**Kick-off: travelling hydraulic manipulator arm with grapple**

Pipe works keep asking us for a machine that takes a single pipe from one line, carries it a short way and sets it down on another. Slings and a crane do this now; it is slow and puts people beside hanging loads. We plan to build 6 machines a year. Price matters moderately: this is a mid-priced special machine, and standing still costs the customer more than buying it.

What it has to do:
- Grip pipes of 355.6 mm and 368 mm outside diameter that lie parallel to the platform's edge, and carry up to 250 kg.
- Reach pipe centres up to 1.7 m out from the platform's edge at its own height, and nearer in down to 0.8 m below its top.
- Carry the pipe at least 700 mm along the edge, at 0.35 m/s or more.

What it has to fit:
- It may be anchored only on the platform. The floor beyond the edge belongs to the pipe lines.
- On the platform it gets a strip 0.6 m deep behind the edge. The whole machine with its travel may take 2.5 m along the edge.
- Total mass is at most 1.3 t, because of the platform and the hall crane.
- A fixed power unit supplies oil at 180 bar, limited to 210 bar. Electrical supply is 400 V and 24 V.

Conditions:
- Two shifts a day, indoors, in a fenced cell. The pipes shed scale, which gets everywhere.
- After an emergency stop, a power cut or a burst hose, the arm stays where it is and keeps its grip. No stored pressure may be left in the supply circuit. Hydraulics to ISO 4413.
- The customer's own fitters maintain it, with ordinary tools.

## Design

**Getting past the edge**

The awkward part of the memo is the edge. The pipe goes 0.8 m below the platform, yet I may stand only on the platform. If the whole track lies behind the edge, its 400 mm bed pushes the arm back, and a steep arm strikes the edge on its way down. So I let the track overhang: two outriggers carry it in front of the edge, with their feet behind. This moves the machine 600 mm toward the pipes. At 1.7 m out the pipe hangs 1.67 m from the boom's pivot instead of 2.27 m, so the payload's moment is 4.1 kNm instead of 5.6.

The price is bending in the outriggers. At full reach the pipe hangs 1.97 m from the feet: 2.45 kN × 1.97 m = 4.8 kNm. With the machine's own weight I estimate 9 kNm, nearly all on one outrigger when the carriage stands over it. A tube 160 × 100 × 6 has a section modulus of about 120 cm³, so that is 75 MPa. The rear anchors stand 450 mm behind the front edge of their foot and take 20 kN between two, or 38 kN if the arm catches on something and loads the outrigger with an estimated 17 kNm.

**One sliding axis, three pivots**

Both lines run parallel to the edge, so the pipe never has to turn end for end. Travel, boom, elbow and jaw are enough, without a wrist. The boom is L-shaped, so that its leg clears the carriage when the arm works downward. Its elbow lies 1,277 mm from the pivot. With the forearm swung fully out, the grip is 1.92 m from the pivot.

At that reach the payload makes 4.7 kNm, and I estimate 2.1 kNm for the arm itself. The lift's lever is shortest with the boom right up: 312 mm. So the lift has to push 22 kN. One cylinder of 50 mm bore would manage that at 112 bar, but in the middle it would run through the boom's box, and beside the boom, 150 mm off centre, it would twist it with 3.3 kNm. I use two, one each side, at 56 bar, and set their relief to 80. Their rods are 36 mm: over 1,362 mm that buckles at about 92 kN, against 16 kN each at the relief. A 25 mm rod would buckle at 21 kN, which is too little margin.

At the elbow, payload and forearm make about 2.3 kNm. Over a lever of 156 mm that is 15 kN of pull. A 50 mm cylinder with a 25 mm rod gives 26.5 kN pulling at 180 bar. Adjustable buffers on the forearm meet plates on the boom at both ends of its 33°, so its piston never takes the stop.

**A grip that stays shut**

With two moving jaws the pipe's seat would depend on both. I fix one: a rolled liner with three hardened pads is part of the forearm, and one moving jaw brings two more. A 32 mm cylinder at 160 bar pushes 12.9 kN on a lever of 111 mm with the smaller pipe, which is 1.43 kNm, or about 5.7 kN at the pads, whose thrust passes the jaw's pivot at 250 mm. The full weight of the pipe there would ask 0.6 kNm. The larger pipe is held at 5° of closing and the smaller at 7.5°, out of 10°.

Valves sit directly on the cylinders, so a burst hose can't drop anything: a counterbalance valve on each lift cylinder, and load-holding valves on both ports of elbow and jaw. On a stop the coils drop out, these valves shut, and a normally open valve empties the accumulator to tank. Only pressure in the jaw's opening line frees the grip.

**Travel and overrun**

A hydraulic cylinder could push the carriage, but it would need a position control and a brake of its own. A servo motor on rack and pinion has both. At 3,000 rpm, through 28:1 and a 72 mm pitch circle, it runs 404 mm/s. 6 Nm × 28 / 0.036 m is 4.7 kN before losses; I count on 4.3.

Four ball blocks on two size 45 rails, 330 mm apart, take the tipping: 2.45 kN × 1.55 m = 3.8 kNm from the pipe, or 11.5 kN shared by two blocks. Against scale I use steel scrapers, flush caps in the rails' counterbores, a cover over the rack, and a pump that oils blocks and pinion.

For an overrun I count 88 J of loaded carriage (½ × about 1,100 kg × 0.4²), an estimated 137 J in rotor and reducer, and 108 J if the motor pushes on through 25 mm at its rated 4.3 kN. A 400 J shock absorber takes these 333 J. At the motor's peak of 7 kN they become 400 J, which leaves no margin, so the servo drive must cap the thrust at 4.3 kN or the absorber must grow. The two absorbers share one stop under the deck, so they add nothing to the machine's length.

**Made six times a year**

Six sets don't pay for patterns, so carriage and arm are mainly S355 plate, cut by laser or plasma and welded. Boom sides are 10 mm and the walls between them 8. Halfway along the arm the box is about 190 mm deep, and 4.4 kNm puts 23 kN into a flange of 150 × 8: 19 MPa. The thickness is there for welds and threads.

Welding pulls plates out of line, so whatever must be true is cut afterwards: pivot bores with their faces, the forks of the cylinders, and the seats of rails, rack and blocks. Turned pieces in the forks carry stock for this. Pivot pins are 42CrMo4, hardened and ground, in greased phosphor bronze bushes with lip seals. Shims make up the end play to each fork as welded.

The cylinders are made too, because each needs its own length between pins. Barrels are honed right through once the flange is on, and the end cap is welded in last, over a relief that keeps weld shrinkage away from the piston. Pistons carry standard seals and guide rings.

I buy motor, reducer, rails, rack, valves, accumulator, spherical bearings, seals, encoders and energy chain. The manifold is drilled from one block, with test couplings on its face and upper end so that a fitter can read each line.

**Lines across moving joints**

An energy chain of R200 brings two hoses and a cable from the track. Its end plates are slotted from above, so hoses go in with their ends on. The elbow's two lines are steel tube round the apex, at a bend radius of 48 mm; the small hoses want at least 50. The jaw's hoses lie in clamps along the boom's hollow underside.

**Building and servicing it**

Track first, then blocks and deck, travel drive, pedestal and lift cylinders. The boom is lowered in, shimmed and pinned; forearm, elbow cylinder, jaw and jaw cylinder follow, then manifold and lines. Each cylinder pin comes out after two keeper screws. The reducer's adapter shifts by 1 mm to set the backlash.

**Against the memo**

- 250 kg at 1.7 m from the edge: met by calculation for a pipe held at its middle. The arm reaches 1.79 m at the platform's height, and 1.95 m level with the boom's pivot, where the lift needs 56 of 80 bar; weld fatigue is to be calculated, then tested.
- 0.8 m below the platform: met, 0.97 m, which is reached 0.85 m out from the edge.
- Travel of 700 mm at 0.35 m/s: met, 800 mm at 0.40.
- Both pipe sizes: met, with 2.5° of closing left on the smaller.
- Anchored on the platform only: met, with the feet 20 to 520 mm behind the edge. Whether the platform bears the rear anchors' 38 kN is to be asked of the buyer.
- Strip of 0.6 m and length of 2.5 m: met, 0.52 m and about 2.2 m.
- 1.3 t: met on an estimate of 1.1 t; to be weighed.
- 180 bar, limited to 210, with 400 V and 24 V: met by the ratings of the bought parts, such as 280 bar for the hoses. The barrels see 105 MPa (21 MPa × 50 / 10), where S355 yields at 355; cylinders and manifold are still to be pressure-tested.
- Holding after a stop, a power cut or a burst hose, and emptying the accumulator: provided for, to be tested. How much force the jaw loses as its locked-in oil cools must be worked out first; if it is too much, the jaw cylinder needs a small accumulator behind its holding valve. Servo drive and stop relay go into a separate cabinet, still to be designed. ISO 4413: to be assessed.
- Two shifts in scale: wear of pads, bushes and scrapers is to be tested.
- Service with ordinary tools: to be tried on the first machine.
- Price: not costed; a list of parts and hours must settle it before release.

Weak spots that stay open. With the boom right down and the forearm swung out, the lift's 13.6 kNm acts over only 0.82 m. If the arm catches on something there, it could pull some 17 kN, less the arm's weight, and the relief doesn't prevent that. The controller therefore works out the load from pressure and angles, and above 125 % only lets the arm set down. Arm and jaw must still be calculated for that pull, or the lift's pressure limited by the boom's angle. The lower pads hold a pipe but don't lift it into its seat, so the boom must set the top pad on the pipe before the jaw closes; the controller has yet to enforce this order. The rails have no bellows and depend on their scrapers; if scale gets past them in the wear test, bellows must be added.

design.py (build123d, millimetres) builds the pieces and their assembly, and ends with product, the parts list, where each made piece names the folder of its shop programs. Its other words: bodies: what moves as one, the first standing still; joins: how the copies of a body hold; joints: a tree, each at 0 in the pose drawn; stops: copies that meet at the end of a range; loops: pins that close a linkage; couples: gears, screws, belts and cables; cables: drawn only; order: each copy with the way it comes from, and how far; show: about six seconds of the product at work; stands: false if it is held, hung or bolted down; mounted: what a wall, door or bench holds; edge: stands at a table's edge; yearly: how many are made in a year; spec: the ratings, loads, sizes and flows of such a product; drives: what moves each axis; tools: tool points with their payload; unit: two parts of one bought reducer or screw. Part 1 of 5:

FILE: design.py
"""Hydraulic manipulator: a servo-driven carriage on a track, with boom, forearm and gripping jaw."""

from collections import namedtuple
from functools import cache
from math import acos, atan2, cos, degrees, dist, pi, radians, sin, tan

from build123d import *


# The arm works in the plane y = 0. In its links x and y lie in that plane, and z (called w) points to the near side.

# ---- Fits and threads. Screws are set with thread locker.
RUN = 0.1  # off a pin that turns in a bush, whose bore closes by half of this when it is pressed in
SLIP = 0.04  # off a pin that is pushed home by hand
PRESS = 0.06  # on a bush
SEAT = 0.05  # off the seat of a bearing
WELD_GAP = 0.4  # in a cut hole round a boss that is welded in
PITCH = {4: 0.7, 5: 0.8, 6: 1, 8: 1.25, 10: 1.5, 12: 1.75, 16: 2}
CLEAR = {4: 4.5, 5: 5.5, 6: 6.6, 8: 9, 10: 11, 12: 13.5}
HEAD = {4: 7, 5: 8.5, 6: 10, 8: 13, 10: 16, 12: 18}
SUNK = {4: 8, 5: 10, 6: 11, 8: 15, 10: 18, 12: 20}
KEY = {4: 3, 5: 4, 6: 5, 8: 6, 10: 8, 12: 10}
FLATS = {6: 10, 8: 13, 12: 18, 16: 24, 20: 30}
FINE = 1.5  # pitch of ports and rod ends
SEAT_CORNER = 5  # of a milled seat

# ---- Track
TRAVEL, RUN_OUT = 800, 60  # the work stroke, and what is left at each end before a shock absorber is met
TRACK_FROM, TRACK_LENGTH = -640, 1900
BED_WIDTH, BED_THICK, BED_UNDER = 400, 20, 330
BED_SEAT, SEAT_SPARE = 3, 3  # seats of rails and rack, milled in one set-up after welding: their depth, and the room beside the part
BED_FACE = BED_UNDER + BED_THICK
BED_TOP = BED_FACE - BED_SEAT
BED_TOOLING = [(x, y) for x in (-100, -5) for y in (-500, 100, 700, 1100)]
BEAM, BEAM_WALL, BEAM_X = 80, 5, 150
# The boom works below its carriage, and the jaws swing under the track as far as x = 328: so the track overhangs the edge of its platform.
PLATFORM_EDGE, OUTRIGGER_WIDTH, OUTRIGGER_HEIGHT, OUTRIGGER_WALL, OUTRIGGER_FROM, OUTRIGGER_LENGTH = 400, 100, 160, 6, -200, 1100
FOOT_X, FOOT_YS, FOOT_SIZE, FOOT_THICK, FOOT_ANCHORS = 670, (-200, 1030), (500, 220), 20, (400, 164)
OUTRIGGER_TOP = FOOT_THICK + OUTRIGGER_HEIGHT
POST_HEIGHT = BED_UNDER - BEAM - OUTRIGGER_TOP
RAIL_X, RAIL_FROM, RAIL_PITCH, RAIL_SCREWS, RAIL_WIDTH, RAIL_HEIGHT = 165, -440, 105, 16, 45, 38  # size 45 profile rail, ISO 12090
RAIL_HOLES = [RAIL_PITCH * (k + 0.5) for k in range(RAIL_SCREWS)]
RAIL_CAP = 4  # it closes a counterbore flush, so that the blocks' scrapers leave no scale behind
BLOCK_Y, BLOCK_WIDTH, BLOCK_LENGTH, BLOCK_HOLES, GUIDE_HEIGHT = 230, 86, 139, 60, 70
OIL_PORT, OIL_PORT_LENGTH = 58, 8  # on the near end of a block, above the rail's foot
MODULE, PINION_TEETH, RACK_TEETH, RACK_SIDE, BACKLASH = 3, 24, 108, 29, 0.2
RACK_LEAD = 11 * pi * MODULE  # from its end to the gap that the pinion stands in
RACK_HOLES = [(14, 30 + 120 * k) for k in range(9)]
RACK_LENGTH = RACK_TEETH * pi * MODULE
ROOF_X, ROOF_FOOT, ROOF_WIDTH, ROOF_HEIGHT, ROOF_THICK, ROOF_BEND = -6, 20, 53, 34, 2, 2  # the rack's cover, from the edge of its foot
ROOF_HOLES = [(7, 40 + 188 * k) for k in range(6)]
ROOF_NOTCH, ROOF_NOTCH_Y = (10, 60), RACK_LENGTH - RACK_LEAD  # the pinion is lowered into mesh through it
# An overrun at full speed brings 88 J of loaded carriage and 137 J of rotor and reducer, and 108 J more if the motor still pushes: 333 J.
# A shock absorber takes that in 25 mm at 15 kN, of which 11 kN pass the rack: 385 Nm, where the reducer bears 520 in an emergency stop.
END_STOP, END_STOP_SIZE, STRIKER_SIZE = (67, 300), (104, 40, 48), (50, 25, 55)
BUMPER_D, BUMPER_BODY, BUMPER_LENGTH, BUMPER_REACH, BUMPER_LANE = 33, 83, 138, 81, 25  # reach and lane: from the middle of the end stop
# A cam meets its switch's face 11 mm past the work stroke, and its axis at 20. From there the drive stops in 4 + 32 mm, short of the shock absorber.
CAM_SIZE, CAM_LEAD = (16, 90, 31), 20
# Energy chain: its fixed end lies at the middle of the travel
TRAY_WIDTH, TRAY_HEIGHT, TRAY_WALL = 170, 50, 4
CHAIN_X, CHAIN_START, CHAIN_RADIUS, CHAIN_HEIGHT, CHAIN_SIDE = 640, -60, 200, 40, 60
CHAIN_LINES = [(28, 16), (4, 25), (-24, 25)]  # cable, return hose, pressure hose: (from the middle, diameter)
ANCHOR_WIDTH, ANCHOR_HEIGHT, ANCHOR_THICK, CHAIN_BRACKET = 150, 52, 12, 30
ANCHOR_SLOT = (84, 15)  # width, and floor under the middle: open at the top, so that made-up hoses are laid in
CHAIN_LOW = OUTRIGGER_TOP + TRAY_WALL + ANCHOR_HEIGHT / 2
CHAIN_HIGH = CHAIN_LOW + 2 * CHAIN_RADIUS
SUPPLY_Y, SUPPLY_HALF, SUPPLY_HOLES, TRACK_EARTH = -60, 28, (45, 105, 165), (15, 17)

# ---- Carriage
DECK_TOP, DECK_THICK, DECK_WIDTH, DECK_FROM, DECK_TO = 450, 35, 510, -705, 505
DECK_UNDER = DECK_TOP - DECK_THICK
BLOCK_SEAT = BED_TOP + GUIDE_HEIGHT - DECK_UNDER  # depth of the guide blocks' seats, milled after welding
DRIVE, DRIVE_OPENING = (-90, -525), 230
END_THICK, END_YS, END_SCREWS = 25, (-689, 489), (-210, -75, 60, 195)
COVER, COVER_HOLES, COVER_THICK = (165, -510), (98, 130), 8
COVER_THREAD = 20  # blind, since the oil tank's seam runs under these holes
COVER_SIZE, COVER_NICKS, NICK_SIZE, FILLER = (144, 180), (-22, 32), (2, 3), (-30, -32)
# The cover, bedded on sealant, closes a tank of 0.35 l of slideway oil in the deck; a metering pump under it feeds blocks and pinion
TANK_SIZE, FLOOR_AT, FLOOR_SIZE = (110, 100), (175, COVER[1]), (150, 120, 10)
PUMP_AT, PUMP_SIZE, PUMP_INLET, PUMP_HOLES = (222, COVER[1]), (52, 70, 45), (-14, 0), [(16, -25), (16, 25)]
PUMP_OUTLETS, PUMP_OUTLET_DROP = (-20, -10, 0, 10, 20), 9
DECK_HOLES = [(-232, -356), (103, -356), (226, -356)]  # spare, under the return tube
SEAT_THICK, ADAPTER_THICK, ADAPTER_CIRCLE, REDUCER_CIRCLE, REDUCER_CLOCK = 15, 10, 200, 150, 20
JACKING_HOLE = (98, 195)  # in the adapter: radius and angle
REDUCER_D, REDUCER_TAG = 124, (113, 22, 32)  # the tag: its lower edge, height and degrees
REDUCER_Z, MOTOR_Z, MOTOR_SIDE, MOTOR_HOLES, RATIO = DECK_UNDER + ADAPTER_THICK, 616, 126, 92, 28
PINION_Z, PINION_FACE, PINION_HEIGHT, PINION_BORE, PINION_HUB, PINION_SCREW = 352, 28, 49, 32, 56, 39
KEYWAY = (19.3, 10)  # from the axis, and across: DIN 6885
HOOD_RADIUS, HOOD_THICK, HOOD_HEIGHT, HOOD_SPAN, HOOD_NOTCH = 46, 2, 62, 346, (48, 34)  # the notch, in degrees and height, clears the rack and its cover
HOOD_DRIP = (83, 39, 7)  # degrees, height and diameter of the grommet's hole for the oil line, which drips on the teeth
HOME_SWITCHES, HOME_GAP, SWITCH_LENGTH = [(4, 440), (-100, 345)], 4, 75  # the near and the far limit, each with its own cam

# ---- Pedestal
BASE_THICK, BASE_LENGTH = 20, 620
BASE_TOP = DECK_TOP + BASE_THICK
BASE_HOLES = [(x, y) for x in (-232, -75, 75, 232) for y in (-280, 280)]
BASE_DOWELS, DOWEL_D, DOWEL_LENGTH = [(-150, 292), (150, -292)], 10, 40
LIFTING_HOLES = [(x, y) for x in (-232, 232) for y in (-232, 232)]  # M16, for swivel rings round the machine's centre of mass
CHEEK_THICK, WEB_THICK = 20, 12
CHEEK_SLOPE, CHEEK_RIB, CHEEK_RIB_FROM = ((54, 204), (330, 402)), (200, 20, 10), 12  # a rib stiffens the sloping edge
CHEEK_TOOLING = [(352, 142), (236, 258)]
HOSE_ARCH, HOSE_ARCH_X = (100, 56, 20), -140  # width, height and corner of the way for the boom's two hoses, with their ends on
LOCK_VALVE, LOCK_SIZE, LOCK_HOLES = (-287, -20), (95, 160, 45), (70, 130)
LOCK_PORTS, LOCK_PORT_Z, LOCK_NECK = (-30, 30), 25, 46

# ---- Axes (x, z) and ranges
ROOT, ELBOW = (370, 772), (-826, 1220)
FOREARM_LEAN = -12.5
BOOM_RANGE = (-6.5, 58)  # positive lowers; the stroke of the lift cylinders
ELBOW_RANGE = (0, 33)  # from the lower buffers to the upper ones
JAW_RANGE = (-10, 48)  # positive opens; a pipe of 368 mm is held at -5, and one of 355.6 at -7.5
LIFT_FOOT, LIFT_W = (-31, 582), 150

# ---- Boom, from the root
BOOM_W, BOOM_SIDE, BOOM_WEB = 85, 10, 8
BOOM_INNER = BOOM_W - BOOM_SIDE
NOSE = (ELBOW[0] - ROOT[0], ELBOW[1] - ROOT[1])
APEX, EAR, CROOK = (-58, 1090), (-695, 806), (-392, 547)
TOP_SLOPE, BACK_SLOPE, BELLY_FROM, BELLY_BEND, BELLY_RADIUS = 28.3, -83.1, 28, 81.3, 113
BELLY_LEGS, ARCH_RADIUS, ARCH_SPAN = (620, 600), 270, 190
APEX_D, APEX_TUBE, APEX_WALL, APEX_SPIGOT, BRIDGE_THICK, APEX_KEEPER = 104, 76.1, 8, 59.7, 25, -28
GUSSET_ANGLE, GUSSET_LENGTH, GUSSET_THICK = 238.5, 340, 15
DOUBLER_THICK = 18  # faced to this after welding, so that the caps stand as far apart as the pin needs
BULKHEAD, BULKHEAD_ANGLE, BULKHEAD_THICK = (7, 297), 48, 6
BULKHEAD_SCREWS = [(x, y) for x in (0, 68) for y in (0, -48)]
BULKHEAD_FACE, BULKHEAD_PORT, BULKHEAD_HOLE = 165, (-60, 58), 31
BULKHEAD_WIDTH, BULKHEAD_HEIGHT, BULKHEAD_EDGE, BULKHEAD_BEND = 104, 95, 14, 10
ELBOW_SENSOR = (-1047, 354, 13)  # it sees the forearm on its lower stop
BOOM_TAG = (-1007, 399, 47)
# The lines along the boom, each (y, diameter), with the screws of their clamps
JAW_LINES, UNION_HEIGHT = [(-15, 13), (15, 13)], 40
BELLY_LINES, BELLY_SCREWS = [(-58, 5), (-34, 5), *JAW_LINES, (50, 5)], (-46, 32)
# No hose bends as tightly as the apex asks, so the elbow's two lines are steel tubes there, each with a dog-leg before and after the bend
LINE_D, LINE_WALL, LINE_BEND, DOG_LEG, LINE_OVERHANG, LINE_SEAT, LINE_UNION = 12, 1.5, 48, 12, 40, 12, 62
TOP_LINES, TOP_SCREWS, TOP_HEIGHT = (-45, -14), (-63, 4), 16
LINE_HEIGHT, LINE_CLAMP_HEIGHT, TOP_CLAMPS, BELLY_CLAMPS = 11, 22, {"Boom back": (780, 260), "Boom top": (900, 800)}, [(0, -480), (0, -120), (BELLY_BEND, 200)]

# ---- Root and elbow pivots, which share bushes, seals and caps
PIVOT_D, BUSH_D, BUSH_LENGTH, BUSH_FLANGE, SLEEVE_D, END_PLAY = 60, 70, 22, 5, 100, 0.3
FLANGE_D, SHIM = 90, 2  # a shim pack each side is made up from 0.5 to 4 at assembly, to the fork's width as welded
GREASE_WAY, GREASE_DEPTH = 4, 1  # the grooves in a bush
CAP_D, CAP_THICK, CAP_CIRCLE, CAP_PILOT = 110, 15, 92, 2.5
HOUSING_D, HOUSING_THICK, HOUSING_PILOT, HOUSING_CIRCLE = 250, 20, 100, 210
HOUSING_SEAT_D, HOUSING_SEAT = 254, 1  # faced on the cheek after welding, in one set-up with its bore
ROOT_LOCK_W, ROOT_LOCK_ANGLE, DIMPLE_R, DIMPLE_D = 122, 60, 25, 8.5  # for a dog point, ISO 4028
ENCODER_HOLES, CAP_NIPPLE, MAGNET_D, MAGNET_RING = 34, (20.5, 20.5), 16, 3  # an O-ring on the magnet keeps the grease from the encoder

# ---- Forearm, from the elbow
FOREARM_W, FOREARM_SIDE = 62, 12
FOREARM_INNER = FOREARM_W - FOREARM_SIDE
HEEL, JAW_FOOT, WRIST, GRIP = (-148, 51), (-99, -132), (-13, -717), (-17, -983)
JAW_SENSOR = (-130, -609, -20)  # the two screws of the read head's arm
LINER_RADIUS, LINER_THICK, LINER_FROM, LINER_SPAN, LINER_PADS = 187, 20, 97, 122, (36.5, 75, 113.5)  # the pads close on a pipe of 368 mm
PAD_WIDTH, PAD_LENGTH, PAD_THICK, PAD_HOLES, PAD_SEAT, PAD_PLAY = 32, 140, 8, 90, 192, 0.4
LINER_HOLE_R, LINER_HOLE_D, LINER_HOLE_DEPTH = 200, 5, 8  # in its near edge, behind each pad
BUFFERS = [(-66, 132, 18), (45, -134.5, 21)]  # middle of the face, and the way it looks
BUFFER_W, BUFFER_HEAD, BUFFER_OUT = 95, 30, 50
HOLDER_LENGTH, HOLDER_WIDTH, HOLDER_HEIGHT, HOLDER_BEVEL = 80, 35, 50, 8
STOP_LENGTH, STOP_WIDTH, STOP_THICK = 80, 42, 20
STOP_SCREWS = [(x, y) for x in (28, 66) for y in (-11, 11)]
STOP_DOWELS = [(47, -11), (47, 11)]

# ---- Flat walls of boom and forearm: length, width, thickness
STRIPS = {"Boom top": (1058, 2 * BOOM_INNER, BOOM_WEB), "Boom back": (1000, 2 * BOOM_INNER, BOOM_WEB), "Boom nose": (90, 2 * BOOM_INNER, BOOM_WEB), "Rest pad": (138, 190, 12),
          "Forearm front": (760, 2 * FOREARM_INNER, 8), "Forearm back": (305, 2 * FOREARM_INNER, 8)}

# ---- Moving jaw, from its pivot
JAW_THICK, LUG_THICK, JAW_LUG = 20, 15, (131, -63)
JAW_PIN, JAW_BUSH, JAW_BUSH_LENGTH, JAW_FLANGE, JAW_HUB = 40, 50, 30, 68, 70
JAW_BOSS = 12  # faced to this after welding, so that the pin's length fits the fork
JAW_FLAG, JAW_FLAG_ANGLE, JAW_FLAG_W = (100, 12, 10), 40, -35  # reach, width, thickness
SCALE_BORE, SCALE_D, SCALE_WIDTH, SCALE_W, SCALE_GAP = 65, 90, 12, 30.5, 0.5  # the magnetic ring on the hub, which gives the jaw's angle
READER_SIZE, READER_HOLES, READER_ARM = (20, 30, 14), 20, (134, 32, 8)  # its read head, and the arm that carries it
JAW_INSIDE, JAW_INSIDE_R, JAW_OUTSIDE, JAW_OUTSIDE_R = (-42, -262), 194, (-108, -268), 328
BAR_ANGLES, BAR_WIDTH, BAR_THICK = (8.5, -30), 46, 20
STRAP_WIDTH, STRAP_THICK, STRAP_SPAN = 32, 6, 33
RETAINER_THICK, RETAINER_HOLES, RETAINER_LOCK, HEAD_PLAY = 5, 26, 58, 0.5

# ---- Cylinders
Size = namedtuple("Size", "bore tube head circle screws screw neck flange body nose spigot oil_way piston stud nut recess cord "
                  "pin race ring inner eye eye_thick tail socket socket_length tip tip_length lock gap tie "
                  "keeper keeper_holes keeper_off groove keeper_screw")
LARGE = Size(bore=50, tube=60, head=105, circle=84, screws=6, screw=8, neck=62, flange=35, body=43, nose=42, spigot=18, oil_way=4, piston=40, stud=16, nut=19.6, recess=31, cord=3,
             pin=30, race=47, ring=18, inner=22,  # bearing GE30, ISO 12240
             eye=68, eye_thick=20, tail=56, socket=52, socket_length=44, tip=18, tip_length=27, lock=6, gap=23, tie=16,
             keeper=(66, 20, 6), keeper_holes=42, keeper_off=21, groove=22, keeper_screw=8)
SMALL = Size(bore=32, tube=42, head=68, circle=55, screws=4, screw=6, neck=40, flange=27, body=46, nose=30, spigot=14, oil_way=2, piston=36, stud=12, nut=14.4, recess=23, cord=2,
             pin=20, race=35, ring=12, inner=16,  # bearing GE20, ISO 12240
             eye=50, eye_thick=12, tail=60, socket=30, socket_length=32, tip=12, tip_length=18, lock=5, gap=17, tie=12,
             keeper=(50, 16, 5), keeper_holes=32, keeper_off=15, groove=14, keeper_screw=6)
Ram = namedtuple("Ram", "size rod cap cap_length bottom barrel_end longest")
LIFT = Ram(LARGE, rod=36, cap=76, cap_length=50, bottom=61.2, barrel_end=680, longest=1362.1)
FOLD = Ram(LARGE, rod=25, cap=64, cap_length=175, bottom=28, barrel_end=417, longest=696)
CLAMP = Ram(SMALL, rod=22, cap=52, cap_length=44, bottom=17.7, barrel_end=308, longest=678.7)  # its rod buckles at 52 kN, four times the grip's thrust
PORT, PORT_THREAD, PORT_FACE, PORT_SINK, PORT_BACK, HEAD_PORT = 14, 13, 22, 3, 24, 22  # M14 x 1.5, ISO 9974
CHEEK_W = LIFT_W + LARGE.gap / 2
CHEEK_OUT = CHEEK_W + CHEEK_THICK
FOOT_SPACER = 8  # the inner side of a lift cylinder's fork
LUG_W = LIFT_W - LARGE.gap / 2 - FOOT_SPACER - CHEEK_THICK
EXTENSION = 35  # under the valve at the foot of the elbow cylinder
STUD_CORD, STUD_RING = 2, 8  # the O-ring between piston and rod, and its distance from the shoulder
GROOVE_STEP, GROOVE_HALF = 1.6, 0.7  # of an O-ring's groove, in cords: what it takes off the diameter, and half its width
BACKUP = 1.4  # a PTFE ring to ISO 3601-4 shuts the gap behind a head's O-ring, and on both sides of a piston's
OIL_SLOT = (6, 2)  # across the rim that the piston lands on: width, depth
WELD_BEVEL = 4  # on a barrel, for a groove weld to its end cap: 44 MPa at the elbow's pull of 31 kN
LEAD_IN, LEAD_ANGLE = 3, 20  # for the seals, on a rod's shoulder and in a barrel's mouth: ISO 5597, ISO 7425-1
BORE_RELIEF, RELIEF_LENGTH = 0.6, 13  # at a barrel's cap end: the hone runs out in it, and the cap's weld shrinks it, short of the piston's way
SPIGOT_PILOT, SPIGOT_FREE = 5, 2  # an end cap is centred over this length; the rest of its spigot is so much under the bore, and is flushed
PIN_END = 14  # what a cylinder pin stands out, with its groove

# ---- Shelf, guard and hydraulics: u runs up the shelf, v stands square on it
SHELF_FOOT, SHELF_ANGLE, SHELF_LENGTH, SHELF_THICK = (DECK_WIDTH / 2, 431), 45, 640, 20
SHELF_NEAR, SHELF_FAR, GUARD_THICK = 715, 390, 10
MANIFOLD_U, MANIFOLD_W, MANIFOLD_SIZE = 260, 543, (380, 187, 140)
MANIFOLD_MID = MANIFOLD_SIZE[2] / 2
MANIFOLD_FEET = [(x, z) for x in (30, 350) for z in (22, 118)]
STATIONS = (77, 147, 249, 319)  # lift, elbow, accumulator safety and flushing, jaw: ISO 4401 size 05
VALVE_HOLES, PILOT_HOLES = (46, 54), (31, 40.5)  # ISO 4401 sizes 05 and 03
GALLERIES = [(56, 74), (128, 113), (40, 28)]  # pressure, tank, accumulator (v, w)
A_PORT, B_PORT, TANK_PORT = 78, 140, (208, 128)  # in the back
WORK_PORTS = [port for x, shift in zip(STATIONS, (-6, -6, 3, 3)) for port in ((x + 3, A_PORT), (x + shift, B_PORT))]
RISERS, RISER_W = [x - 14 for x in STATIONS[:3]], 35  # up from the underside: to lift B, to elbow B, and from the accumulator into the safety block
# The line that each coupling on the face reads: x, v, and the w that it is drilled to
GAUGES = {"lift A": (52, A_PORT, 82), "lift B": (68, 20, 37), "elbow A": (152, A_PORT, 78), "elbow B": (137, 20, 37), "flushing": (256, A_PORT, 78), "jaw closing": (330, A_PORT, 74),
          "accumulator": (240, 20, 37), "pressure": (190, 160, 68), "tank": (158, 128, 93)}
TEST_POINTS = [gauge[:2] for gauge in GAUGES.values()]
END_GAUGE = (B_PORT, 45)  # (v, w) of a tenth, in the upper end, for the jaw's opening line
TRANSDUCERS, TRANSDUCER_LENGTH = [(35, 84), (356, 45)], 60  # x in the back and w of their cross drillings, on lift A and on the jaw's closing line
FACE_PLUGS = [(86, 128), (261, 128), (335, 128)]  # they close the drillings that join a valve's tank way to its gallery
MANIFOLD_EYE = (170, 35)
MANIFOLD_TOOLING = [(43, 160), (365, 165)]  # under a tag and the rating plate
SPOT_FACE, SPOT_DEPTH = {10: 21, 14: 25, 18: 30, 22: 34}, 1  # by thread, ISO 9974
# Fittings to ISO 8434-1. Hoses of 24 and 25 mm and tubes of 20 take size 20S on an M22 stud; hoses of 12 to 14 mm take 12L on an M18 stud.
Fitting = namedtuple("Fitting", "thread stud flats nut bore")
SIZE_12L, SIZE_20S = Fitting(18, 12, 24, 22, 10), Fitting(22, 14, 32, 36, 15)
STUD_LENGTH, FERRULE_D, FERRULE_LENGTH, ELBOW_STEM, ELBOW_BEND = 34, 34, 42, 30, 30
VESSEL_U, VESSEL_W, VESSEL_D, VESSEL_CLAMPS, VESSEL_HOLES, CLAMP_SCREW = 820, 645, 108, (408, 556), 110, 66
BOX_AT, BOX_HOLES, GLAND_LENGTH, LOOM, SHELF_EARTH = (455, 600), (260, 80), 16, (420, 470), (500, 480)
BOX_SIZE, BOX_FLOOR, LID_HOLES, PLUG_DEPTH = (230, 130, 112), 9, (214, 114), 8
# x, z, across flats; 25 apart, for a socket spanner. Eighteen face the controller, and five the terminals.
GLAND_SPOTS = [(x, z, 15) for x in (-90, -65, -40, -15, 10) for z in (20, 45, 70, 95)][:18] + [(85, 30, 22), (78, 82, 27), *((45, z, 15) for z in (20, 45, 70))]
MODULES = {"Valve controller": (-98, 24), "Power terminals": (32, 97)}
MODULE_SCREWS = [(x, y) for x in (-77, -2, 62) for y in (-15, 42)]
RELIEF, COMPENSATOR, SAFETY, REDUCING_BASE, FLOW, REDUCING = 60, 43, 193, 58, 30, 50  # heights of the blocks in the stacks
RELIEF_ADJUSTER, REDUCING_ADJUSTER, CHECK_BODY = 33, 15, 24
WORKING_BAR, PEAK_BAR = 180, 210  # of the supply; the holding valves of elbow and jaw also give way at the peak
LIFT_BAR, LOWER_BAR, COUNTERBALANCE_BAR, GRIP_BAR = 80, 60, 105, 160  # settings, sealed under their caps
STACK_GRIP, DUMP_Z, VESSEL_LENGTH = 140, 135, 420
TUBE_D, TUBE_WALL, TUBE_BEND, TUBE_Y, TUBE_Z, TUBE_SEAT = 20, 2.5, 40, -362, 476, 18  # 24 degree cones, ISO 8434-1
TEE_X, CORNER_TEE, RISER_ANGLE, RISER_LENGTH, CLIP_X = 45, (-302, -235), 58, 350, -90


# ---- Geometry
def polar(origin, radius, angle):
    return origin[0] + radius * cos(radians(angle)), origin[1] + radius * sin(radians(angle))


def bearing(a, b):
    return degrees(atan2(b[1] - a[1], b[0] - a[0]))


def spot(frame, *point):
    return tuple((frame * Pos(*point)).position)


def crossing(a, a_way, b, b_way):
    """Where two lines meet, each through a point at an angle."""
    return polar(a, dist(a, b) * sin(radians(b_way - bearing(a, b))) / sin(radians(b_way - a_way)), a_way)


def in_plane(frame, point):
    x, _, z = spot(frame, *point)
    return x, z


def at(x, y, w=0, turn=0):
    return Pos(x, y, w) * Rot(0, 0, turn)


def grid(x, y):
    return [(i * x / 2, j * y / 2) for i in (-1, 1) for j in (-1, 1)]


def circle_of(d, count, start=0):
    return [polar((0, 0), d / 2, start + 360 * k / count) for k in range(count)]


def outline(*corners):
    """A face through corners (x, y), or (x, y, radius) where one is rounded."""
    with BuildSketch() as face:
        Polygon(*[c[:2] for c in corners], align=None)
        for x, y, radius in [c for c in corners if len(c) == 3]:
            fillet(face.vertices().sort_by_distance((x, y, 0))[0], radius)
    return face.sketch


def profile(*corners):
    """Half a section about Z through corners (diameter, z), or (diameter, z, chamfer)."""
    flat, points = [Vector(c[0] / 2, c[1]) for c in corners], []
    for k, corner in enumerate(corners):
        sides = (flat[k - 1], flat[(k + 1) % len(flat)])
        points += [flat[k] + (side - flat[k]).normalized() * corner[2] for side in sides] if len(corner) == 3 else [flat[k]]
    with BuildSketch(Plane.XZ) as face:
        Polygon(*[(p.X, p.Y) for p in points], align=None)
    return face.sketch


def hexagon(flats, z=0):
    with BuildSketch(Plane.XY.offset(z)) as face:
        RegularPolygon(flats / 2, 6, major_radius=False)
    return face.sketch


def arc_band(radius, thick, angle, first=0, second=0):
    """A strip bent about the origin from the x axis through angle, with a straight leg before and after."""
    def edge(r):
        end = polar((0, 0), r, angle)
        return (r, -first), (r, 0), polar((0, 0), r, angle / 2), end, polar(end, second, angle + 90)

    with BuildSketch() as face:
        with BuildLine():
            inner, outer = edge(radius), edge(radius + thick)
            for points in (inner, outer):
                ThreePointArc(*points[1:4])
                if first:
                    Line(*points[:2])
                if second:
                    Line(*points[3:])
            Line(inner[0], outer[0])
            Line(inner[4], outer[4])
        make_face()
    return face.sketch


@cache
def tapped(d, depth, pitch=None):
    """The room of a blind thread under z = 0, with its core hole."""
    pitch = pitch or PITCH[d]
    core, floor = d - pitch, -depth - 3 * pitch
    with BuildPart() as room:
        revolve(profile((0, 0), (d, 0), (d, -depth), (core, -depth), (core, floor), (0, floor - 0.3 * core)), Axis.Z)
    return room.part


@cache
def drilled(d, depth):
    with BuildPart() as room:
        revolve(profile((0, 0), (d, 0), (d, -depth), (0, -depth - 0.3 * d)), Axis.Z)
    return room.part


LOW, CUT = (Align.CENTER, Align.CENTER, Align.MIN), Mode.SUBTRACT
FLIP = Rot(180, 0, 0)
TO_X, FROM_X, TO_Y, FROM_Y = Rot(0, 90, 0), Rot(0, -90, 0), Rot(-90, 0, 0), Rot(90, 0, 0)  # turn z to +x, -x, +y, -y

# ---- Frames of the links
ARM = FROM_Y
BOOM = ARM * at(*ROOT)
FOREARM = ARM * at(*ELBOW, turn=FOREARM_LEAN)
JAW = ARM * at(*in_plane(FOREARM, WRIST))
SHELF = ARM * at(*SHELF_FOOT, turn=SHELF_ANGLE)
MANIFOLD = SHELF * Pos(MANIFOLD_U, 0, MANIFOLD_W)
PEDESTAL = ARM * Pos(0, BASE_TOP)
ROOT_ON_BASE, FOOT_ON_BASE = (ROOT[0], ROOT[1] - BASE_TOP), (LIFT_FOOT[0], LIFT_FOOT[1] - BASE_TOP)
STOPS = [at(0, 0, turn=FOREARM_LEAN - swing) * at(x, y, turn=way) for (x, y, way), swing in zip(BUFFERS, ELBOW_RANGE[::-1])]  # from the elbow


def keeper_holes(size, pin, turn):
    """The two screws of a keeper that lies above its pin when turn is 0."""
    return [spot(at(*pin, turn=turn), side * size.keeper_holes / 2, size.keeper_off)[:2] for side in (-1, 1)]


def stop_holes(holes):
    return [spot(stop, *hole)[:2] for stop in STOPS for hole in holes]


def sensor_holes(x, y, turn):
    return [polar((x, y), side * 12.5, turn) for side in (-1, 1)]


# ======== Track
RACK = Pos(DRIVE[0] + MODULE * PINION_TEETH / 2, DRIVE[1] - RACK_LEAD, BED_TOP)
ROOF = at(ROOF_X, RACK.position.Y + RACK_LENGTH, BED_FACE, 180)


# Middle and width of each seat. The front rail and the rack are pushed against a shoulder; the rear rail is set parallel from the front one.
BED_SEATS = [(SEAT_SPARE / 2 - RAIL_X, RAIL_WIDTH + SEAT_SPARE), (RAIL_X, RAIL_WIDTH + SEAT_SPARE), (RACK.position.X - MODULE + (RACK_SIDE - SEAT_SPARE) / 2, RACK_SIDE + SEAT_SPARE)]


def make_bed_plate():
    with BuildPart() as bed:
        with BuildSketch():
            with Locations((0, TRACK_FROM + TRACK_LENGTH / 2)):
                Rectangle(BED_WIDTH, TRACK_LENGTH)
            with Locations(END_STOP), GridLocations(0, 420, 1, 4):
                RectangleRounded(100, 320, 30, mode=CUT)
            with Locations([(side * RAIL_X, RAIL_FROM + y) for side in (-1, 1) for y in RAIL_HOLES]):
                Circle(12 / 2, mode=CUT)
            with Locations([spot(RACK, *hole)[:2] for hole in RACK_HOLES]):
                Circle(8 / 2, mode=CUT)
            with Locations([spot(ROOF, *hole)[:2] for hole in ROOF_HOLES]):
                Circle(5 / 2, mode=CUT)
            with Locations(BED_TOOLING):
                Circle(CLEAR[6] / 2, mode=CUT)
        extrude(amount=BED_THICK)
    return bed.part


def make_bed():
    with BuildPart() as bed:
        add(make_bed_plate())
        for x, width in BED_SEATS:
            with Locations((x, TRACK_FROM + TRACK_LENGTH / 2, BED_THICK - BED_SEAT)):
                Box(width, TRACK_LENGTH, BED_SEAT, align=LOW, mode=CUT)
    return bed.part


def make_beam(length=TRACK_LENGTH, width=BEAM, height=BEAM, wall=BEAM_WALL):
    with BuildPart() as beam:
        with BuildSketch():
            RectangleRounded(width, height, 2 * wall)
            RectangleRounded(width - 2 * wall, height - 2 * wall, wall, mode=CUT)
        extrude(amount=length)
    return beam.part


def make_outrigger():
    """At the worst reach one of them carries 9 kNm, which is 80 MPa; with the lift stalled at its relief, 17 kNm and 140 MPa."""
    return make_beam(OUTRIGGER_LENGTH, OUTRIGGER_HEIGHT, OUTRIGGER_WIDTH, OUTRIGGER_WALL)


def make_post():
    with BuildPart() as post:
        add(make_beam(POST_HEIGHT))
        with Locations(Pos(0, BEAM / 2, POST_HEIGHT / 2) * TO_Y):
            Hole(6 / 2, 2 * BEAM_WALL)  # vent
    return post.part


def make_foot():
    with BuildPart() as foot:
        with BuildSketch():
            RectangleRounded(*FOOT_SIZE, 10)
            with Locations(grid(*FOOT_ANCHORS)):
                Circle(22 / 2, mode=CUT)  # for M20 anchors; the foot is levelled on their nuts, and grouted
        extrude(amount=FOOT_THICK)
    return foot.part


def make_supply_plate():
    """Its tongue stands in the chain's tray."""
    with BuildPart() as plate:
        with BuildSketch():
            add(outline((0, -SUPPLY_HALF), (205, -SUPPLY_HALF), (205, SUPPLY_HALF, 10), (0, SUPPLY_HALF)))
            with Locations((SUPPLY_HOLES[1], -SUPPLY_HALF)):
                Rectangle(TRAY_WIDTH - 2 * TRAY_WALL - WELD_GAP, TRAY_HEIGHT - TRAY_WALL, align=(Align.CENTER, Align.MAX))
            with Locations([(x, 0) for x in SUPPLY_HOLES]):
                Circle(BULKHEAD_HOLE / 2, mode=CUT)
            with Locations(TRACK_EARTH):
                Circle(6 / 2, mode=CUT)
        extrude(amount=BULKHEAD_THICK)
    return plate.part


def make_tray():
    """The chain's lower run lies in it."""
    with BuildPart() as tray:
        with BuildSketch():
            Rectangle(TRAY_WIDTH, TRAY_HEIGHT, align=(Align.CENTER, Align.MIN))
            with Locations((0, TRAY_WALL)):
                Rectangle(TRAY_WIDTH - 2 * TRAY_WALL, TRAY_HEIGHT, align=(Align.CENTER, Align.MIN), mode=CUT)
        extrude(amount=FOOT_YS[1] - FOOT_YS[0] + OUTRIGGER_WIDTH)
    return tray.part


def make_chain_plate(face):
    """A plate that carries an end of the chain, about the origin."""
    with BuildPart() as plate:
        with BuildSketch():
            add(face)
            with Locations((0, ANCHOR_HEIGHT / 2 - ANCHOR_SLOT[1])):
                RectangleRounded(ANCHOR_SLOT[0], ANCHOR_HEIGHT, 10, mode=CUT)
            with Locations(circle_of(2 * CHAIN_SIDE, 2)):
                Circle(CLEAR[6] / 2, mode=CUT)
        extrude(amount=ANCHOR_THICK)
    return plate.part


def make_chain_anchor():
    x, z = ANCHOR_WIDTH / 2, ANCHOR_HEIGHT / 2
    return make_chain_plate(outline((-x, -z), (x, -z), (x, z, 8), (-x, z, 8)))


def make_chain_driver():
    """It reaches from the rear edge of the deck over the tray."""
    x, z, edge, top, under = ANCHOR_WIDTH / 2, ANCHOR_HEIGHT / 2, DECK_WIDTH / 2 - CHAIN_X, DECK_TOP - CHAIN_HIGH, DECK_UNDER - CHAIN_HIGH
    return make_chain_plate(outline((edge, top), (edge, under), (edge - 40, under), (edge - 40, under - 25), (x, under - 25, 100), (x, z, 8), (-x, z, 8), (-x, top, 60)))


def make_chain_bracket():
    """The chain's end link, with two rubber-lined jaws that close round the three lines and take their pull; drawn as one"""
    with BuildPart() as bracket:
        Box(2 * CHAIN_SIDE + CHAIN_HEIGHT, CHAIN_HEIGHT, CHAIN_BRACKET, align=LOW)
        for x, d in CHAIN_LINES:
            with Locations((x, 0)):
                Hole((d + 0.6) / 2)
        with Locations([Pos(x, y) * FLIP for x, y in circle_of(2 * CHAIN_SIDE, 2)]):
            Hole(6 / 2, 14)
    return bracket.part


def rail_section(play=0):
    flank = RAIL_WIDTH / 2 + play
    half = [(flank, 0), (flank, 10), (16 + play, 16), (16 + play, 24), (flank, 30 - play), (flank, 35), (19 + play, RAIL_HEIGHT + play)]
    return Plane.XZ * outline(*half, *[(-x, z) for x, z in reversed(half)])


def make_rail():
    with BuildPart() as rail:
        extrude(rail_section(), RAIL_PITCH * RAIL_SCREWS, dir=(0, 1, 0))
        with Locations([(0, y, RAIL_HEIGHT) for y in RAIL_HOLES]):
            CounterBoreHole(14 / 2, SUNK[12] / 2, 17)
    return rail.part


def make_rail_cap():
    with BuildPart() as cap:
        revolve(profile((0, -RAIL_CAP), (SUNK[12] + PRESS, -RAIL_CAP, 0.5), (SUNK[12] + PRESS, 0), (0, 0)), Axis.Z)
    return cap.part


def make_guide_block():
    with BuildPart() as block:
        with Locations((0, 0, 9.5)):
            Box(BLOCK_WIDTH, BLOCK_LENGTH, GUIDE_HEIGHT - 9.5, align=LOW)
        with Locations(Pos(0, -BLOCK_LENGTH / 2, OIL_PORT) * FROM_Y):
            Cylinder(5, OIL_PORT_LENGTH, align=LOW)
        extrude(rail_section(0.05), BLOCK_LENGTH, both=True, mode=CUT)
        with Locations([(x, y, GUIDE_HEIGHT) for x, y in grid(BLOCK_HOLES, BLOCK_HOLES)]):
            Hole(10 / 2, 20)
    return block.part


def make_rack():
    """Its pitch line is the y axis, and its teeth point to -x."""
    pitch, flank = pi * MODULE, tan(radians(20))
    gap = [(-MODULE, -pitch / 4 - MODULE * flank), (1.25 * MODULE, -pitch / 4 + 1.25 * MODULE * flank)]
    gap += [(x, -y) for x, y in reversed(gap)]
    teeth = [(x, y + k * pitch) for k in range(RACK_TEETH + 1) for x, y in gap][2:-2]
    with BuildPart() as rack:
        extrude(outline(*teeth, (RACK_SIDE - MODULE, teeth[-1][1]), (RACK_SIDE - MODULE, teeth[0][1])), RACK_SIDE, dir=(0, 0, 1))
        with Locations([(x, y, RACK_SIDE) for x, y in RACK_HOLES]):
            CounterBoreHole(CLEAR[8] / 2, SUNK[8] / 2, 9)
    return rack.part


def make_rack_cover():
    """It keeps scale off the teeth, and passes over the pinion's rim."""
    t, inner, outer = ROOF_THICK, ROOF_BEND, ROOF_BEND + ROOF_THICK
    with BuildPart() as cover:
        with BuildSketch(Plane.XZ):
            add(outline((0, 0), (ROOF_FOOT, 0, outer), (ROOF_FOOT, ROOF_HEIGHT - t, inner), (ROOF_WIDTH, ROOF_HEIGHT - t), (ROOF_WIDTH, ROOF_HEIGHT),
                        (ROOF_FOOT - t, ROOF_HEIGHT, outer), (ROOF_FOOT - t, t, inner), (0, t)))
        extrude(amount=RACK_LENGTH, dir=(0, 1, 0))
        with Locations([(x, y, t) for x, y in ROOF_HOLES]):
            Hole(CLEAR[5] / 2, t)
        with Locations((ROOF_WIDTH, ROOF_NOTCH_Y, ROOF_HEIGHT)):
            Box(*ROOF_NOTCH, t, align=(Align.MAX, Align.CENTER, Align.MAX), mode=CUT)
    return cover.part


def bumper_seats():
    """Side by side in the middle of the end stop, one looking each way."""
    return [Pos(side * BUMPER_LANE, 0, END_STOP_SIZE[2] / 2) * turn for side, turn in ((-1, FROM_Y), (1, TO_Y))]


def make_end_stop():
    """It stays under the deck, between the two strikers."""
    with BuildPart() as stop:
        Box(*END_STOP_SIZE, align=LOW)
        with Locations(bumper_seats()):
            Hole(BUMPER_D / 2)
    return stop.part


def make_bumper():
    """A shock absorber with its button at z = 0; its rod is drawn fast"""
    front = BUMPER_BODY - BUMPER_LENGTH
    with BuildPart() as bumper:
        revolve(profile((0, -BUMPER_LENGTH), (BUMPER_D, -BUMPER_LENGTH, 1), (BUMPER_D, front, 1), (10, front), (10, -14), (25, -14), (25, 0, 1), (0, 0)), Axis.Z)
    return bumper.part


def make_limit_cam():
    with BuildPart() as cam:
        Box(*CAM_SIZE, align=LOW)
    return cam.part


# ======== Carriage
BLOCKS = [(x, y) for x in (-RAIL_X, RAIL_X) for y in (-BLOCK_Y, BLOCK_Y)]
BLOCK_SCREWS = [(x + i, y + j) for x, y in BLOCKS for i, j in grid(BLOCK_HOLES, BLOCK_HOLES)]
CLIP_SCREWS = [(CLIP_X, TUBE_Y + side * 20) for side in (-1, 1)]
# The front blocks are pushed against the edge of their seats
BLOCK_SEATS, BLOCK_SEAT_SIZE = [(x + SEAT_SPARE / 2 * (x < 0), y) for x, y in BLOCKS], (BLOCK_WIDTH + SEAT_SPARE, BLOCK_LENGTH + 16)


def make_deck_plate():
    with BuildPart() as deck:
        with BuildSketch():
            with Locations((0, (DECK_FROM + DECK_TO) / 2)):
                Rectangle(DECK_WIDTH, DECK_TO - DECK_FROM)
            with Locations(DRIVE):
                Circle(DRIVE_OPENING / 2, mode=CUT)
            with Locations(COVER):
                RectangleRounded(*TANK_SIZE, 20, mode=CUT)
            RectangleRounded(200, 360, 40, mode=CUT)
        extrude(amount=DECK_THICK)
        with Locations((0, 0, DECK_THICK)):
            with Locations(BLOCK_SCREWS):
                CounterBoreHole(CLEAR[10] / 2, SUNK[10] / 2, 11)
            with Locations([(x, y) for x in END_SCREWS for y in END_YS]):
                CounterBoreHole(CLEAR[8] / 2, SUNK[8] / 2, 15)
            with Locations(DECK_HOLES):
                CounterBoreHole(16 / 2, 24 / 2, 4)
            with Locations(BASE_HOLES):
                Hole(12 / 2)
            with Locations(COVER), Locations(grid(*COVER_HOLES)):
                add(tapped(12, COVER_THREAD), mode=CUT)
            with Locations(CLIP_SCREWS):
                add(tapped(6, 14), mode=CUT)
            with Locations(HOME_SWITCHES):
                Hole(18 / 2)
            with Locations(BASE_DOWELS):
                Hole(DOWEL_D / 2)
    return deck.part


def make_deck():
    with BuildPart() as deck:
        add(make_deck_plate())
        with BuildSketch():
            with Locations(BLOCK_SEATS):
                RectangleRounded(*BLOCK_SEAT_SIZE, SEAT_CORNER)
        extrude(amount=BLOCK_SEAT, mode=CUT)
    return deck.part


def make_striker():
    with BuildPart() as striker:
        Box(*STRIKER_SIZE, align=(Align.CENTER, Align.CENTER, Align.MAX))
    return striker.part


def make_end_plate():
    half, leg, bar, drop = DECK_WIDTH / 2, 48, 28, 90
    with BuildPart() as plate:
        with BuildSketch():
            add(outline((-half, 0), (-half, -drop), (leg - half, -drop), (leg - half, -bar), (half - leg, -bar), (half - leg, -drop), (half, -drop), (half, 0)))
            with Locations([(x, z) for x in (12 - half, half - 12) for z in (-12, 16 - drop)]):
                Circle(10 / 2, mode=CUT)  # spare
        extrude(amount=END_THICK)
        with Locations([Pos(x, 0, END_THICK / 2) * TO_Y for x in END_SCREWS]):
            add(tapped(8, 17), mode=CUT)
    return plate.part


def make_drive_seat():
    with BuildPart() as seat:
        with BuildSketch():
            Circle(260 / 2)
            Circle(150 / 2, mode=CUT)
            with PolarLocations(ADAPTER_CIRCLE / 2, 6):
                Circle(10 / 2, mode=CUT)
        extrude(amount=SEAT_THICK)
    return seat.part


def make_adapter():
    """It shifts on its screws to set the backlash."""
    with BuildPart() as adapter:
        with BuildSketch():
            Circle((DRIVE_OPENING - 4) / 2)
            Circle(90 / 2, mode=CUT)
            with PolarLocations(ADAPTER_CIRCLE / 2, 6):
                Circle(12 / 2, mode=CUT)
            with PolarLocations(REDUCER_CIRCLE / 2, 4, REDUCER_CLOCK):
                Circle(8 / 2, mode=CUT)
            with Locations(polar((0, 0), *JACKING_HOLE)):
                Circle(10 / 2, mode=CUT)
        extrude(amount=ADAPTER_THICK)
    return adapter.part


def make_dust_plug():
    with BuildPart() as plug:
        revolve(profile((0, -8), (10, -8, 0.6), (10, 0), (20, 0), (20, 16, 2), (9, 16), (9, 8), (0, 8)), Axis.Z)
    return plug.part


def make_pinion_hood():
    """A key reaches the pinion's set screw through its gap."""
    angle, height = HOOD_NOTCH
    with BuildPart() as hood:
        extrude(arc_band(HOOD_RADIUS, HOOD_THICK, HOOD_SPAN), HOOD_HEIGHT, dir=(0, 0, 1))
        extrude(outline((0, 0), *(polar((0, 0), 2 * HOOD_RADIUS, a) for a in (HOOD_SPAN - angle, 0, angle))), height, dir=(0, 0, 1), mode=CUT)
        with Locations(Rot(0, 0, HOOD_DRIP[0]) * Pos(HOOD_RADIUS + HOOD_THICK, 0, HOOD_DRIP[1]) * TO_X):
            Hole(HOOD_DRIP[2] / 2, 2 * HOOD_THICK)
    return hood.part


def make_grommet():
    """The hood's wall lies in its groove, about z = 0."""
    neck, half = HOOD_DRIP[2], HOOD_THICK / 2 + 0.2
    with BuildPart() as grommet:
        revolve(profile((4, -half - 1.5), (10, -half - 1.5, 0.5), (10, -half), (neck, -half), (neck, half), (10, half), (10, half + 1.5, 0.5), (4, half + 1.5)), Axis.Z)
    return grommet.part


def make_cover():
    with BuildPart() as cover:
        with BuildSketch():
            RectangleRounded(*COVER_SIZE, 3)
            with Locations([(x, -COVER_SIZE[1] / 2) for x in COVER_NICKS]):
                Rectangle(*NICK_SIZE, mode=CUT)
            with Locations(grid(*COVER_HOLES)):
                Circle(CLEAR[12] / 2, mode=CUT)
            with Locations(FILLER):
                Circle(16 / 2, mode=CUT)
        extrude(amount=COVER_THICK)
    return cover.part

def make_filler_cap():
    with BuildPart() as cap:
        revolve(profile((0, -7), (16, -7, 0.5), (16, 0), (24, 0), (24, 10), (46, 10), (46, 20, 3), (0, 20)), Axis.Z)
    return cap.part


def make_tank_floor():
    """It is welded oil-tight under the deck."""
    with BuildPart() as floor:
        with BuildSketch():
            RectangleRounded(*FLOOR_SIZE[:2], 10)
            with Locations((PUMP_AT[0] - FLOOR_AT[0], 0)):
                with Locations(PUMP_INLET):
                    Circle(6 / 2, mode=CUT)
                with Locations(PUMP_HOLES):
                    Circle(5 / 2, mode=CUT)
        extrude(amount=FLOOR_SIZE[2])
    return floor.part


def make_oil_pump():
    """It hangs under z = 0, where an O-ring of its own seals its inlet."""
    with BuildPart() as pump:
        Box(*PUMP_SIZE, align=(Align.CENTER, Align.CENTER, Align.MAX))
        chamfer(pump.edges().filter_by(Axis.Z), 2)
        with Locations([Pos(-PUMP_SIZE[0] / 2, y, -PUMP_OUTLET_DROP) * FROM_X for y in PUMP_OUTLETS]):
            Cylinder(4, OIL_PORT_LENGTH, align=LOW)
        with Locations(PUMP_INLET):
            Hole(6 / 2, 10)
        with Locations([Pos(x, y, -PUMP_SIZE[2]) * FLIP for x, y in PUMP_HOLES]):
            CounterBoreHole(CLEAR[5] / 2, 9 / 2, PUMP_SIZE[2] - 12)
    return pump.part


def make_pinion_blank():
    tip, bore = MODULE * (PINION_TEETH + 2), PINION_BORE
    with BuildPart() as blank:
        revolve(profile((bore, 0, 1), (tip, 0), (tip, PINION_FACE), (PINION_HUB, PINION_FACE), (PINION_HUB, PINION_HEIGHT, 1), (bore, PINION_HEIGHT, 1)), Axis.Z)
    return blank.part


def make_pinion():
    pitch_r = MODULE * PINION_TEETH / 2
    base_r, root_r, tip_r = pitch_r * cos(radians(20)), pitch_r - 1.25 * MODULE, pitch_r + MODULE

    def half_tooth(r):
        slope = acos(min(base_r / r, 1))
        return degrees((pi * MODULE / 2 - BACKLASH) / (2 * pitch_r) + tan(radians(20)) - radians(20) - tan(slope) + slope)

    radii = [base_r + (tip_r - base_r) * k / 5 for k in range(6)]
    with BuildPart() as pinion:
        with BuildSketch():
            with BuildLine():
                for middle in range(0, 360, 360 // PINION_TEETH):
                    for side in (-1, 1):
                        Line(polar((0, 0), root_r, middle + side * half_tooth(base_r)), polar((0, 0), base_r, middle + side * half_tooth(base_r)))
                        Spline(*[polar((0, 0), r, middle + side * half_tooth(r)) for r in radii])
                    CenterArc((0, 0), tip_r, middle - half_tooth(tip_r), 2 * half_tooth(tip_r))
                    CenterArc((0, 0), root_r, middle + half_tooth(base_r), 360 / PINION_TEETH - 2 * half_tooth(base_r))
            make_face()
        extrude(amount=PINION_FACE)
        revolve(profile((0, PINION_FACE), (PINION_HUB, PINION_FACE), (PINION_HUB, PINION_HEIGHT, 1), (0, PINION_HEIGHT)), Axis.Z)
        revolve(profile((0, 0), (PINION_BORE + 2, 0), (PINION_BORE, 1), (PINION_BORE, PINION_HEIGHT - 1), (PINION_BORE + 2, PINION_HEIGHT), (0, PINION_HEIGHT)), Axis.Z, mode=CUT)
        Box(*KEYWAY, PINION_HEIGHT, align=(Align.MIN, Align.CENTER, Align.MIN), mode=CUT)
        with Locations(Pos(PINION_HUB / 2, 0, PINION_SCREW) * TO_X):
            Hole(8 / 2, 10)
    return pinion.part


def make_key(width, height, length):
    with BuildPart() as key:
        Box(height, width - SLIP, length, align=(Align.MIN, Align.CENTER, Align.MIN))
    return key.part


def make_reducer():
    top = MOTOR_Z - REDUCER_Z
    with BuildPart() as case:
        revolve(profile((0, -ADAPTER_THICK), (89.96, -ADAPTER_THICK, 1), (89.96, 0), (170, 0), (170, 12, 1), (112, 12), (112, 72), (REDUCER_D, 72, 2), (REDUCER_D, 150), (0, 150)), Axis.Z)
        extrude(Pos(0, 0, 150) * outline(*[(x, y, 14) for x, y in circle_of(MOTOR_SIDE * 2 ** 0.5, 4, 45)]), top - 150)
        revolve(profile((0, -ADAPTER_THICK), (40.1, -ADAPTER_THICK), (40.1, 12), (80.1, 12), (80.1, 96), (50.1, 96), (50.1, top - 8), (110, top - 8), (110, top), (0, top)), Axis.Z, mode=CUT)
        with Locations([(x, y, 12) for x, y in circle_of(REDUCER_CIRCLE, 4, REDUCER_CLOCK)]):
            Hole(CLEAR[8] / 2, 13)
        with Locations([(x, y, top) for x, y in grid(MOTOR_HOLES, MOTOR_HOLES)]):
            Hole(8 / 2, 18)  # 110 spigot and 130 circle, IEC 60072
        with Locations(Pos(0, -MOTOR_SIDE / 2, 169) * FROM_Y * Rot(0, 0, 40)):  # plug over the coupling's screw
            Cylinder(9, 3, align=LOW)
            Box(18, 3, 8, align=LOW)
    return case.part


def make_reducer_tag():
    with BuildPart() as tag:
        extrude(arc_band(REDUCER_D / 2, 0.5, REDUCER_TAG[2]), REDUCER_TAG[1], dir=(0, 0, 1))
    return tag.part


def make_reducer_output():
    end = PINION_Z - REDUCER_Z
    with BuildPart() as shaft:
        revolve(profile((0, end), (PINION_BORE - 0.02, end, 1), (PINION_BORE - 0.02, end + PINION_HEIGHT), (40, end + PINION_HEIGHT), (40, 12.1), (80, 12.1), (80, 75.9), (0, 75.9)), Axis.Z)
        with Locations((11, 0, end + 5)):
            Box(8, 10, 40, align=(Align.MIN, Align.CENTER, Align.MIN), mode=CUT)
    return shaft.part


def make_reducer_input():
    top = MOTOR_Z - REDUCER_Z
    with BuildPart() as hub:
        revolve(profile((0, 76.1), (80, 76.1), (80, 95.9), (50, 95.9), (50, top - 10), (24, top - 10, 1), (24, top - 52), (0, top - 52)), Axis.Z)
        with Locations((0, 0, top - 52)):
            Box(15.3, 8, 42, align=(Align.MIN, Align.CENTER, Align.MIN), mode=CUT)
    return hub.part


def make_motor():
    half, rib = MOTOR_SIDE / 2, 37
    square = outline(*[(x, y, 14) for x, y in circle_of(MOTOR_SIDE * 2 ** 0.5, 4, 45)])
    with BuildPart() as case:
        extrude(square, 230)
        with Locations([(x, y, 12) for x, y in grid(2 * rib + 40, 2 * rib + 40)]):
            Box(40, 40, 220, align=LOW, mode=CUT)
        for seam in (82, 191):
            with Locations((0, 0, seam)):
                with Locations(grid(0, 2 * half)[:2]):
                    Box(MOTOR_SIDE, 3, 2, mode=CUT)
                with Locations(grid(2 * half, 0)[::2]):
                    Box(3, MOTOR_SIDE, 2, mode=CUT)
        revolve(profile((0, 230), (72, 230), (66, 260, 3), (0, 260)), Axis.Z)  # encoder hood
        with Locations((0, 0, 236)), PolarLocations(37, 6, 15):
            Cylinder(5, 24, align=LOW, mode=CUT)
        with Locations(Pos(-30, -half, 77) * FROM_Y):
            Hole(5 / 2, 6)
        revolve(profile((0, -4), (109.96, -4, 0.5), (109.96, 0), (0, 0)), Axis.Z)
        with Locations(Pos(0, -half, 207) * FROM_Y):  # angled plug for power, brake and encoder
            Box(34, 34, 8, align=LOW)
            Cylinder(13, 34, align=LOW)
        with BuildSketch(Plane.XY.offset(207)), Locations((-16, -half - 28)):
            add(outline((0, 0), (84, 0), (84, 14), (80, 14), (80, 16.5), (56, 16.5), (56, 13.5), (52, 13.5), (52, 15), (0, 15, 10)))
        revolve(axis=Axis((0, -half - 28, 207), (1, 0, 0)))  # its body, coupling nut and gland
        revolve(profile((0, -4), (30.1, -4), (30.1, 20), (70.4, 20), (70.4, 190), (0, 190)), Axis.Z, mode=CUT)
        with Locations([(x, y, 12) for x, y in grid(MOTOR_HOLES, MOTOR_HOLES)]):
            Hole(CLEAR[8] / 2, 13)
        with Locations([(x, y, 230) for x, y in MOTOR_EYES]):
            Hole(6 / 2, 14)
    return case.part


MOTOR_EYES = [(-50, 22), (50, -22)]


def make_rotor():
    with BuildPart() as rotor:
        revolve(profile((0, -50), (24, -50, 1), (24, -4), (30, -4), (30, 20.1), (70, 20.1), (70, 189.9), (0, 189.9)), Axis.Z)
        with Locations((8, 0, -45)):
            Box(7, 8, 32, align=(Align.MIN, Align.CENTER, Align.MIN), mode=CUT)
    return rotor.part


def make_eye_bolt(d):
    with BuildPart() as eye:
        revolve(profile((0, -2 * d), (d, -2 * d, 0.5), (d, 0), (2.6 * d, 0), (2 * d, d), (0, d)), Axis.Z)
        with Locations(Pos(0, 0, 2.7 * d) * FROM_Y):
            Torus(1.9 * d, 0.5 * d)
    return eye.part


def make_home_switch():
    with BuildPart() as switch:
        revolve(profile((0, -SWITCH_LENGTH), (18, -SWITCH_LENGTH, 1), (18, 0), (0, 0)), Axis.Z)
    return switch.part


def make_shelf():
    with BuildPart() as shelf:
        with BuildSketch():
            add(outline((0, SHELF_FAR), (SHELF_LENGTH, SHELF_FAR, 10), (SHELF_LENGTH, SHELF_NEAR), (0, SHELF_NEAR)))
            with Locations([(MANIFOLD_U + x, MANIFOLD_W + z) for x, z in MANIFOLD_FEET]):
                Circle(CLEAR[12] / 2, mode=CUT)
            with Locations([(BOX_AT[0] + x, BOX_AT[1] + z) for x, z in grid(*BOX_HOLES)], SPARE_HOLES, SHELF_EARTH):
                Circle(6 / 2, mode=CUT)
            with Locations(LOOM):
                Circle(30 / 2, mode=CUT)
        extrude(amount=SHELF_THICK)
    return shelf.part


SPARE_HOLES = [(188, 412), (226, 547), (180, 532), (192, 540), (182, 677), (194, 685), (228, 672)]  # for hose clips


def make_shelf_gusset():
    """Its origin is the lower edge of the deck."""
    heel = polar((0, SHELF_FOOT[1] - DECK_UNDER), SHELF_THICK, SHELF_ANGLE - 90)
    tip = polar(heel, 260, SHELF_ANGLE)
    with BuildPart() as gusset:
        extrude(outline((-42, 0), (-42, -25), (25, -45, 30), polar(tip, 15, SHELF_ANGLE - 90), tip, polar(heel, -heel[1] / sin(radians(SHELF_ANGLE)), SHELF_ANGLE)), WEB_THICK)
    return gusset.part


def make_guard():
    with BuildPart() as guard:
        with BuildSketch():
            add(outline((154, 0), (154, -SHELF_THICK), (297, -163, 3), (582, -163, 3), (895, 150, 3), (895, 584, 3), (743, 584, 3), (743, 227), (516, 0)))
        extrude(amount=GUARD_THICK)
        with Locations([(VESSEL_U + side * VESSEL_HOLES / 2, v, GUARD_THICK) for side in (-1, 1) for v in VESSEL_CLAMPS]):
            CounterSinkHole(CLEAR[6] / 2, 13.5 / 2, counter_sink_angle=90)
    return guard.part


# ======== Pedestal
def make_base():
    x, y = DECK_WIDTH / 2, BASE_LENGTH / 2
    with BuildPart() as base:
        with BuildSketch():
            add(outline((x, -y, 5), (x, y, 5), (-x, y, 5), (-x, 90, 10), (-345, 90, 10), (-345, -130, 10), (-x, -130, 10), (-x, -y, 5)))
            with Locations((-20, 0)):
                RectangleRounded(220, 190, 40, mode=CUT)
            with Locations([(LOCK_VALVE[0] + i, LOCK_VALVE[1] + j) for i, j in grid(*LOCK_HOLES)]):
                Circle(8 / 2, mode=CUT)
            with Locations(BLOCK_SCREWS):
                Circle(20 / 2, mode=CUT)  # a key reaches the guide blocks' screws
            with Locations(LIFTING_HOLES):
                Circle(16 / 2, mode=CUT)
            with Locations(BASE_DOWELS):
                Circle(DOWEL_D / 2, mode=CUT)
        extrude(amount=BASE_THICK)
        with Locations([(i, j, BASE_THICK) for i, j in BASE_HOLES]):
            CounterBoreHole(CLEAR[12] / 2, SUNK[12] / 2, 12)
    return base.part


CHEEK_HOLES = [polar(FOOT_ON_BASE, 30, -48), *CHEEK_TOOLING]


def make_cheek_plate(near):
    with BuildPart() as cheek:
        with BuildSketch():
            add(outline((-227, 0), (240, 0), (440, 200), CHEEK_SLOPE[1], (*CHEEK_SLOPE[0], 30), (32, 146, 14), (-55, 150, 35), (-85, 95, 30), (-227, 76, 10)))
            with Locations(ROOT_ON_BASE):
                Circle(138)
                Circle(HOUSING_PILOT / 2, mode=CUT)
                with PolarLocations(HOUSING_CIRCLE / 2, 6):
                    Circle(12 / 2, mode=CUT)
            with Locations(FOOT_ON_BASE):
                Circle(LARGE.pin / 2, mode=CUT)
            with Locations(CHEEK_HOLES):
                Circle(8 / 2, mode=CUT)
            if near:
                with Locations((HOSE_ARCH_X, 0)):
                    RectangleRounded(HOSE_ARCH[0], 2 * HOSE_ARCH[1], HOSE_ARCH[2], mode=CUT)
        extrude(amount=CHEEK_THICK)
        if not near:
            mirror(about=Plane.XZ, mode=Mode.REPLACE)
    return cheek.part


def housing_seat(near):
    return ROOT_ON_BASE[0], ROOT_ON_BASE[1] * (1 if near else -1)


def make_cheek(near):
    with BuildPart() as cheek:
        add(make_cheek_plate(near))
        with Locations((*housing_seat(near), CHEEK_THICK)):
            Hole(HOUSING_SEAT_D / 2, HOUSING_SEAT)
    return cheek.part


def make_cheek_rib():
    with BuildPart() as rib:
        Box(*CHEEK_RIB, align=(Align.MIN, Align.MAX, Align.MIN))
    return rib.part


def make_foot_lug():
    """Inner half of a lift cylinder's fork."""
    x, z = FOOT_ON_BASE
    with BuildPart() as lug:
        with BuildSketch():
            add(outline((x - 62, 0), (x + 76, 0), (x + 39, z + 40, 35), (x - 39, z + 40, 35)))
            with Locations(FOOT_ON_BASE):
                Circle((LARGE.pin + 10 + WELD_GAP) / 2, mode=CUT)
            with Locations(keeper_holes(LARGE, FOOT_ON_BASE, 180)):
                Circle(8 / 2, mode=CUT)
        extrude(amount=CHEEK_THICK)
    return lug.part


def make_foot_spacer():
    return make_spacer(LARGE, LARGE.gap / 2 + FOOT_SPACER, CHEEK_THICK)
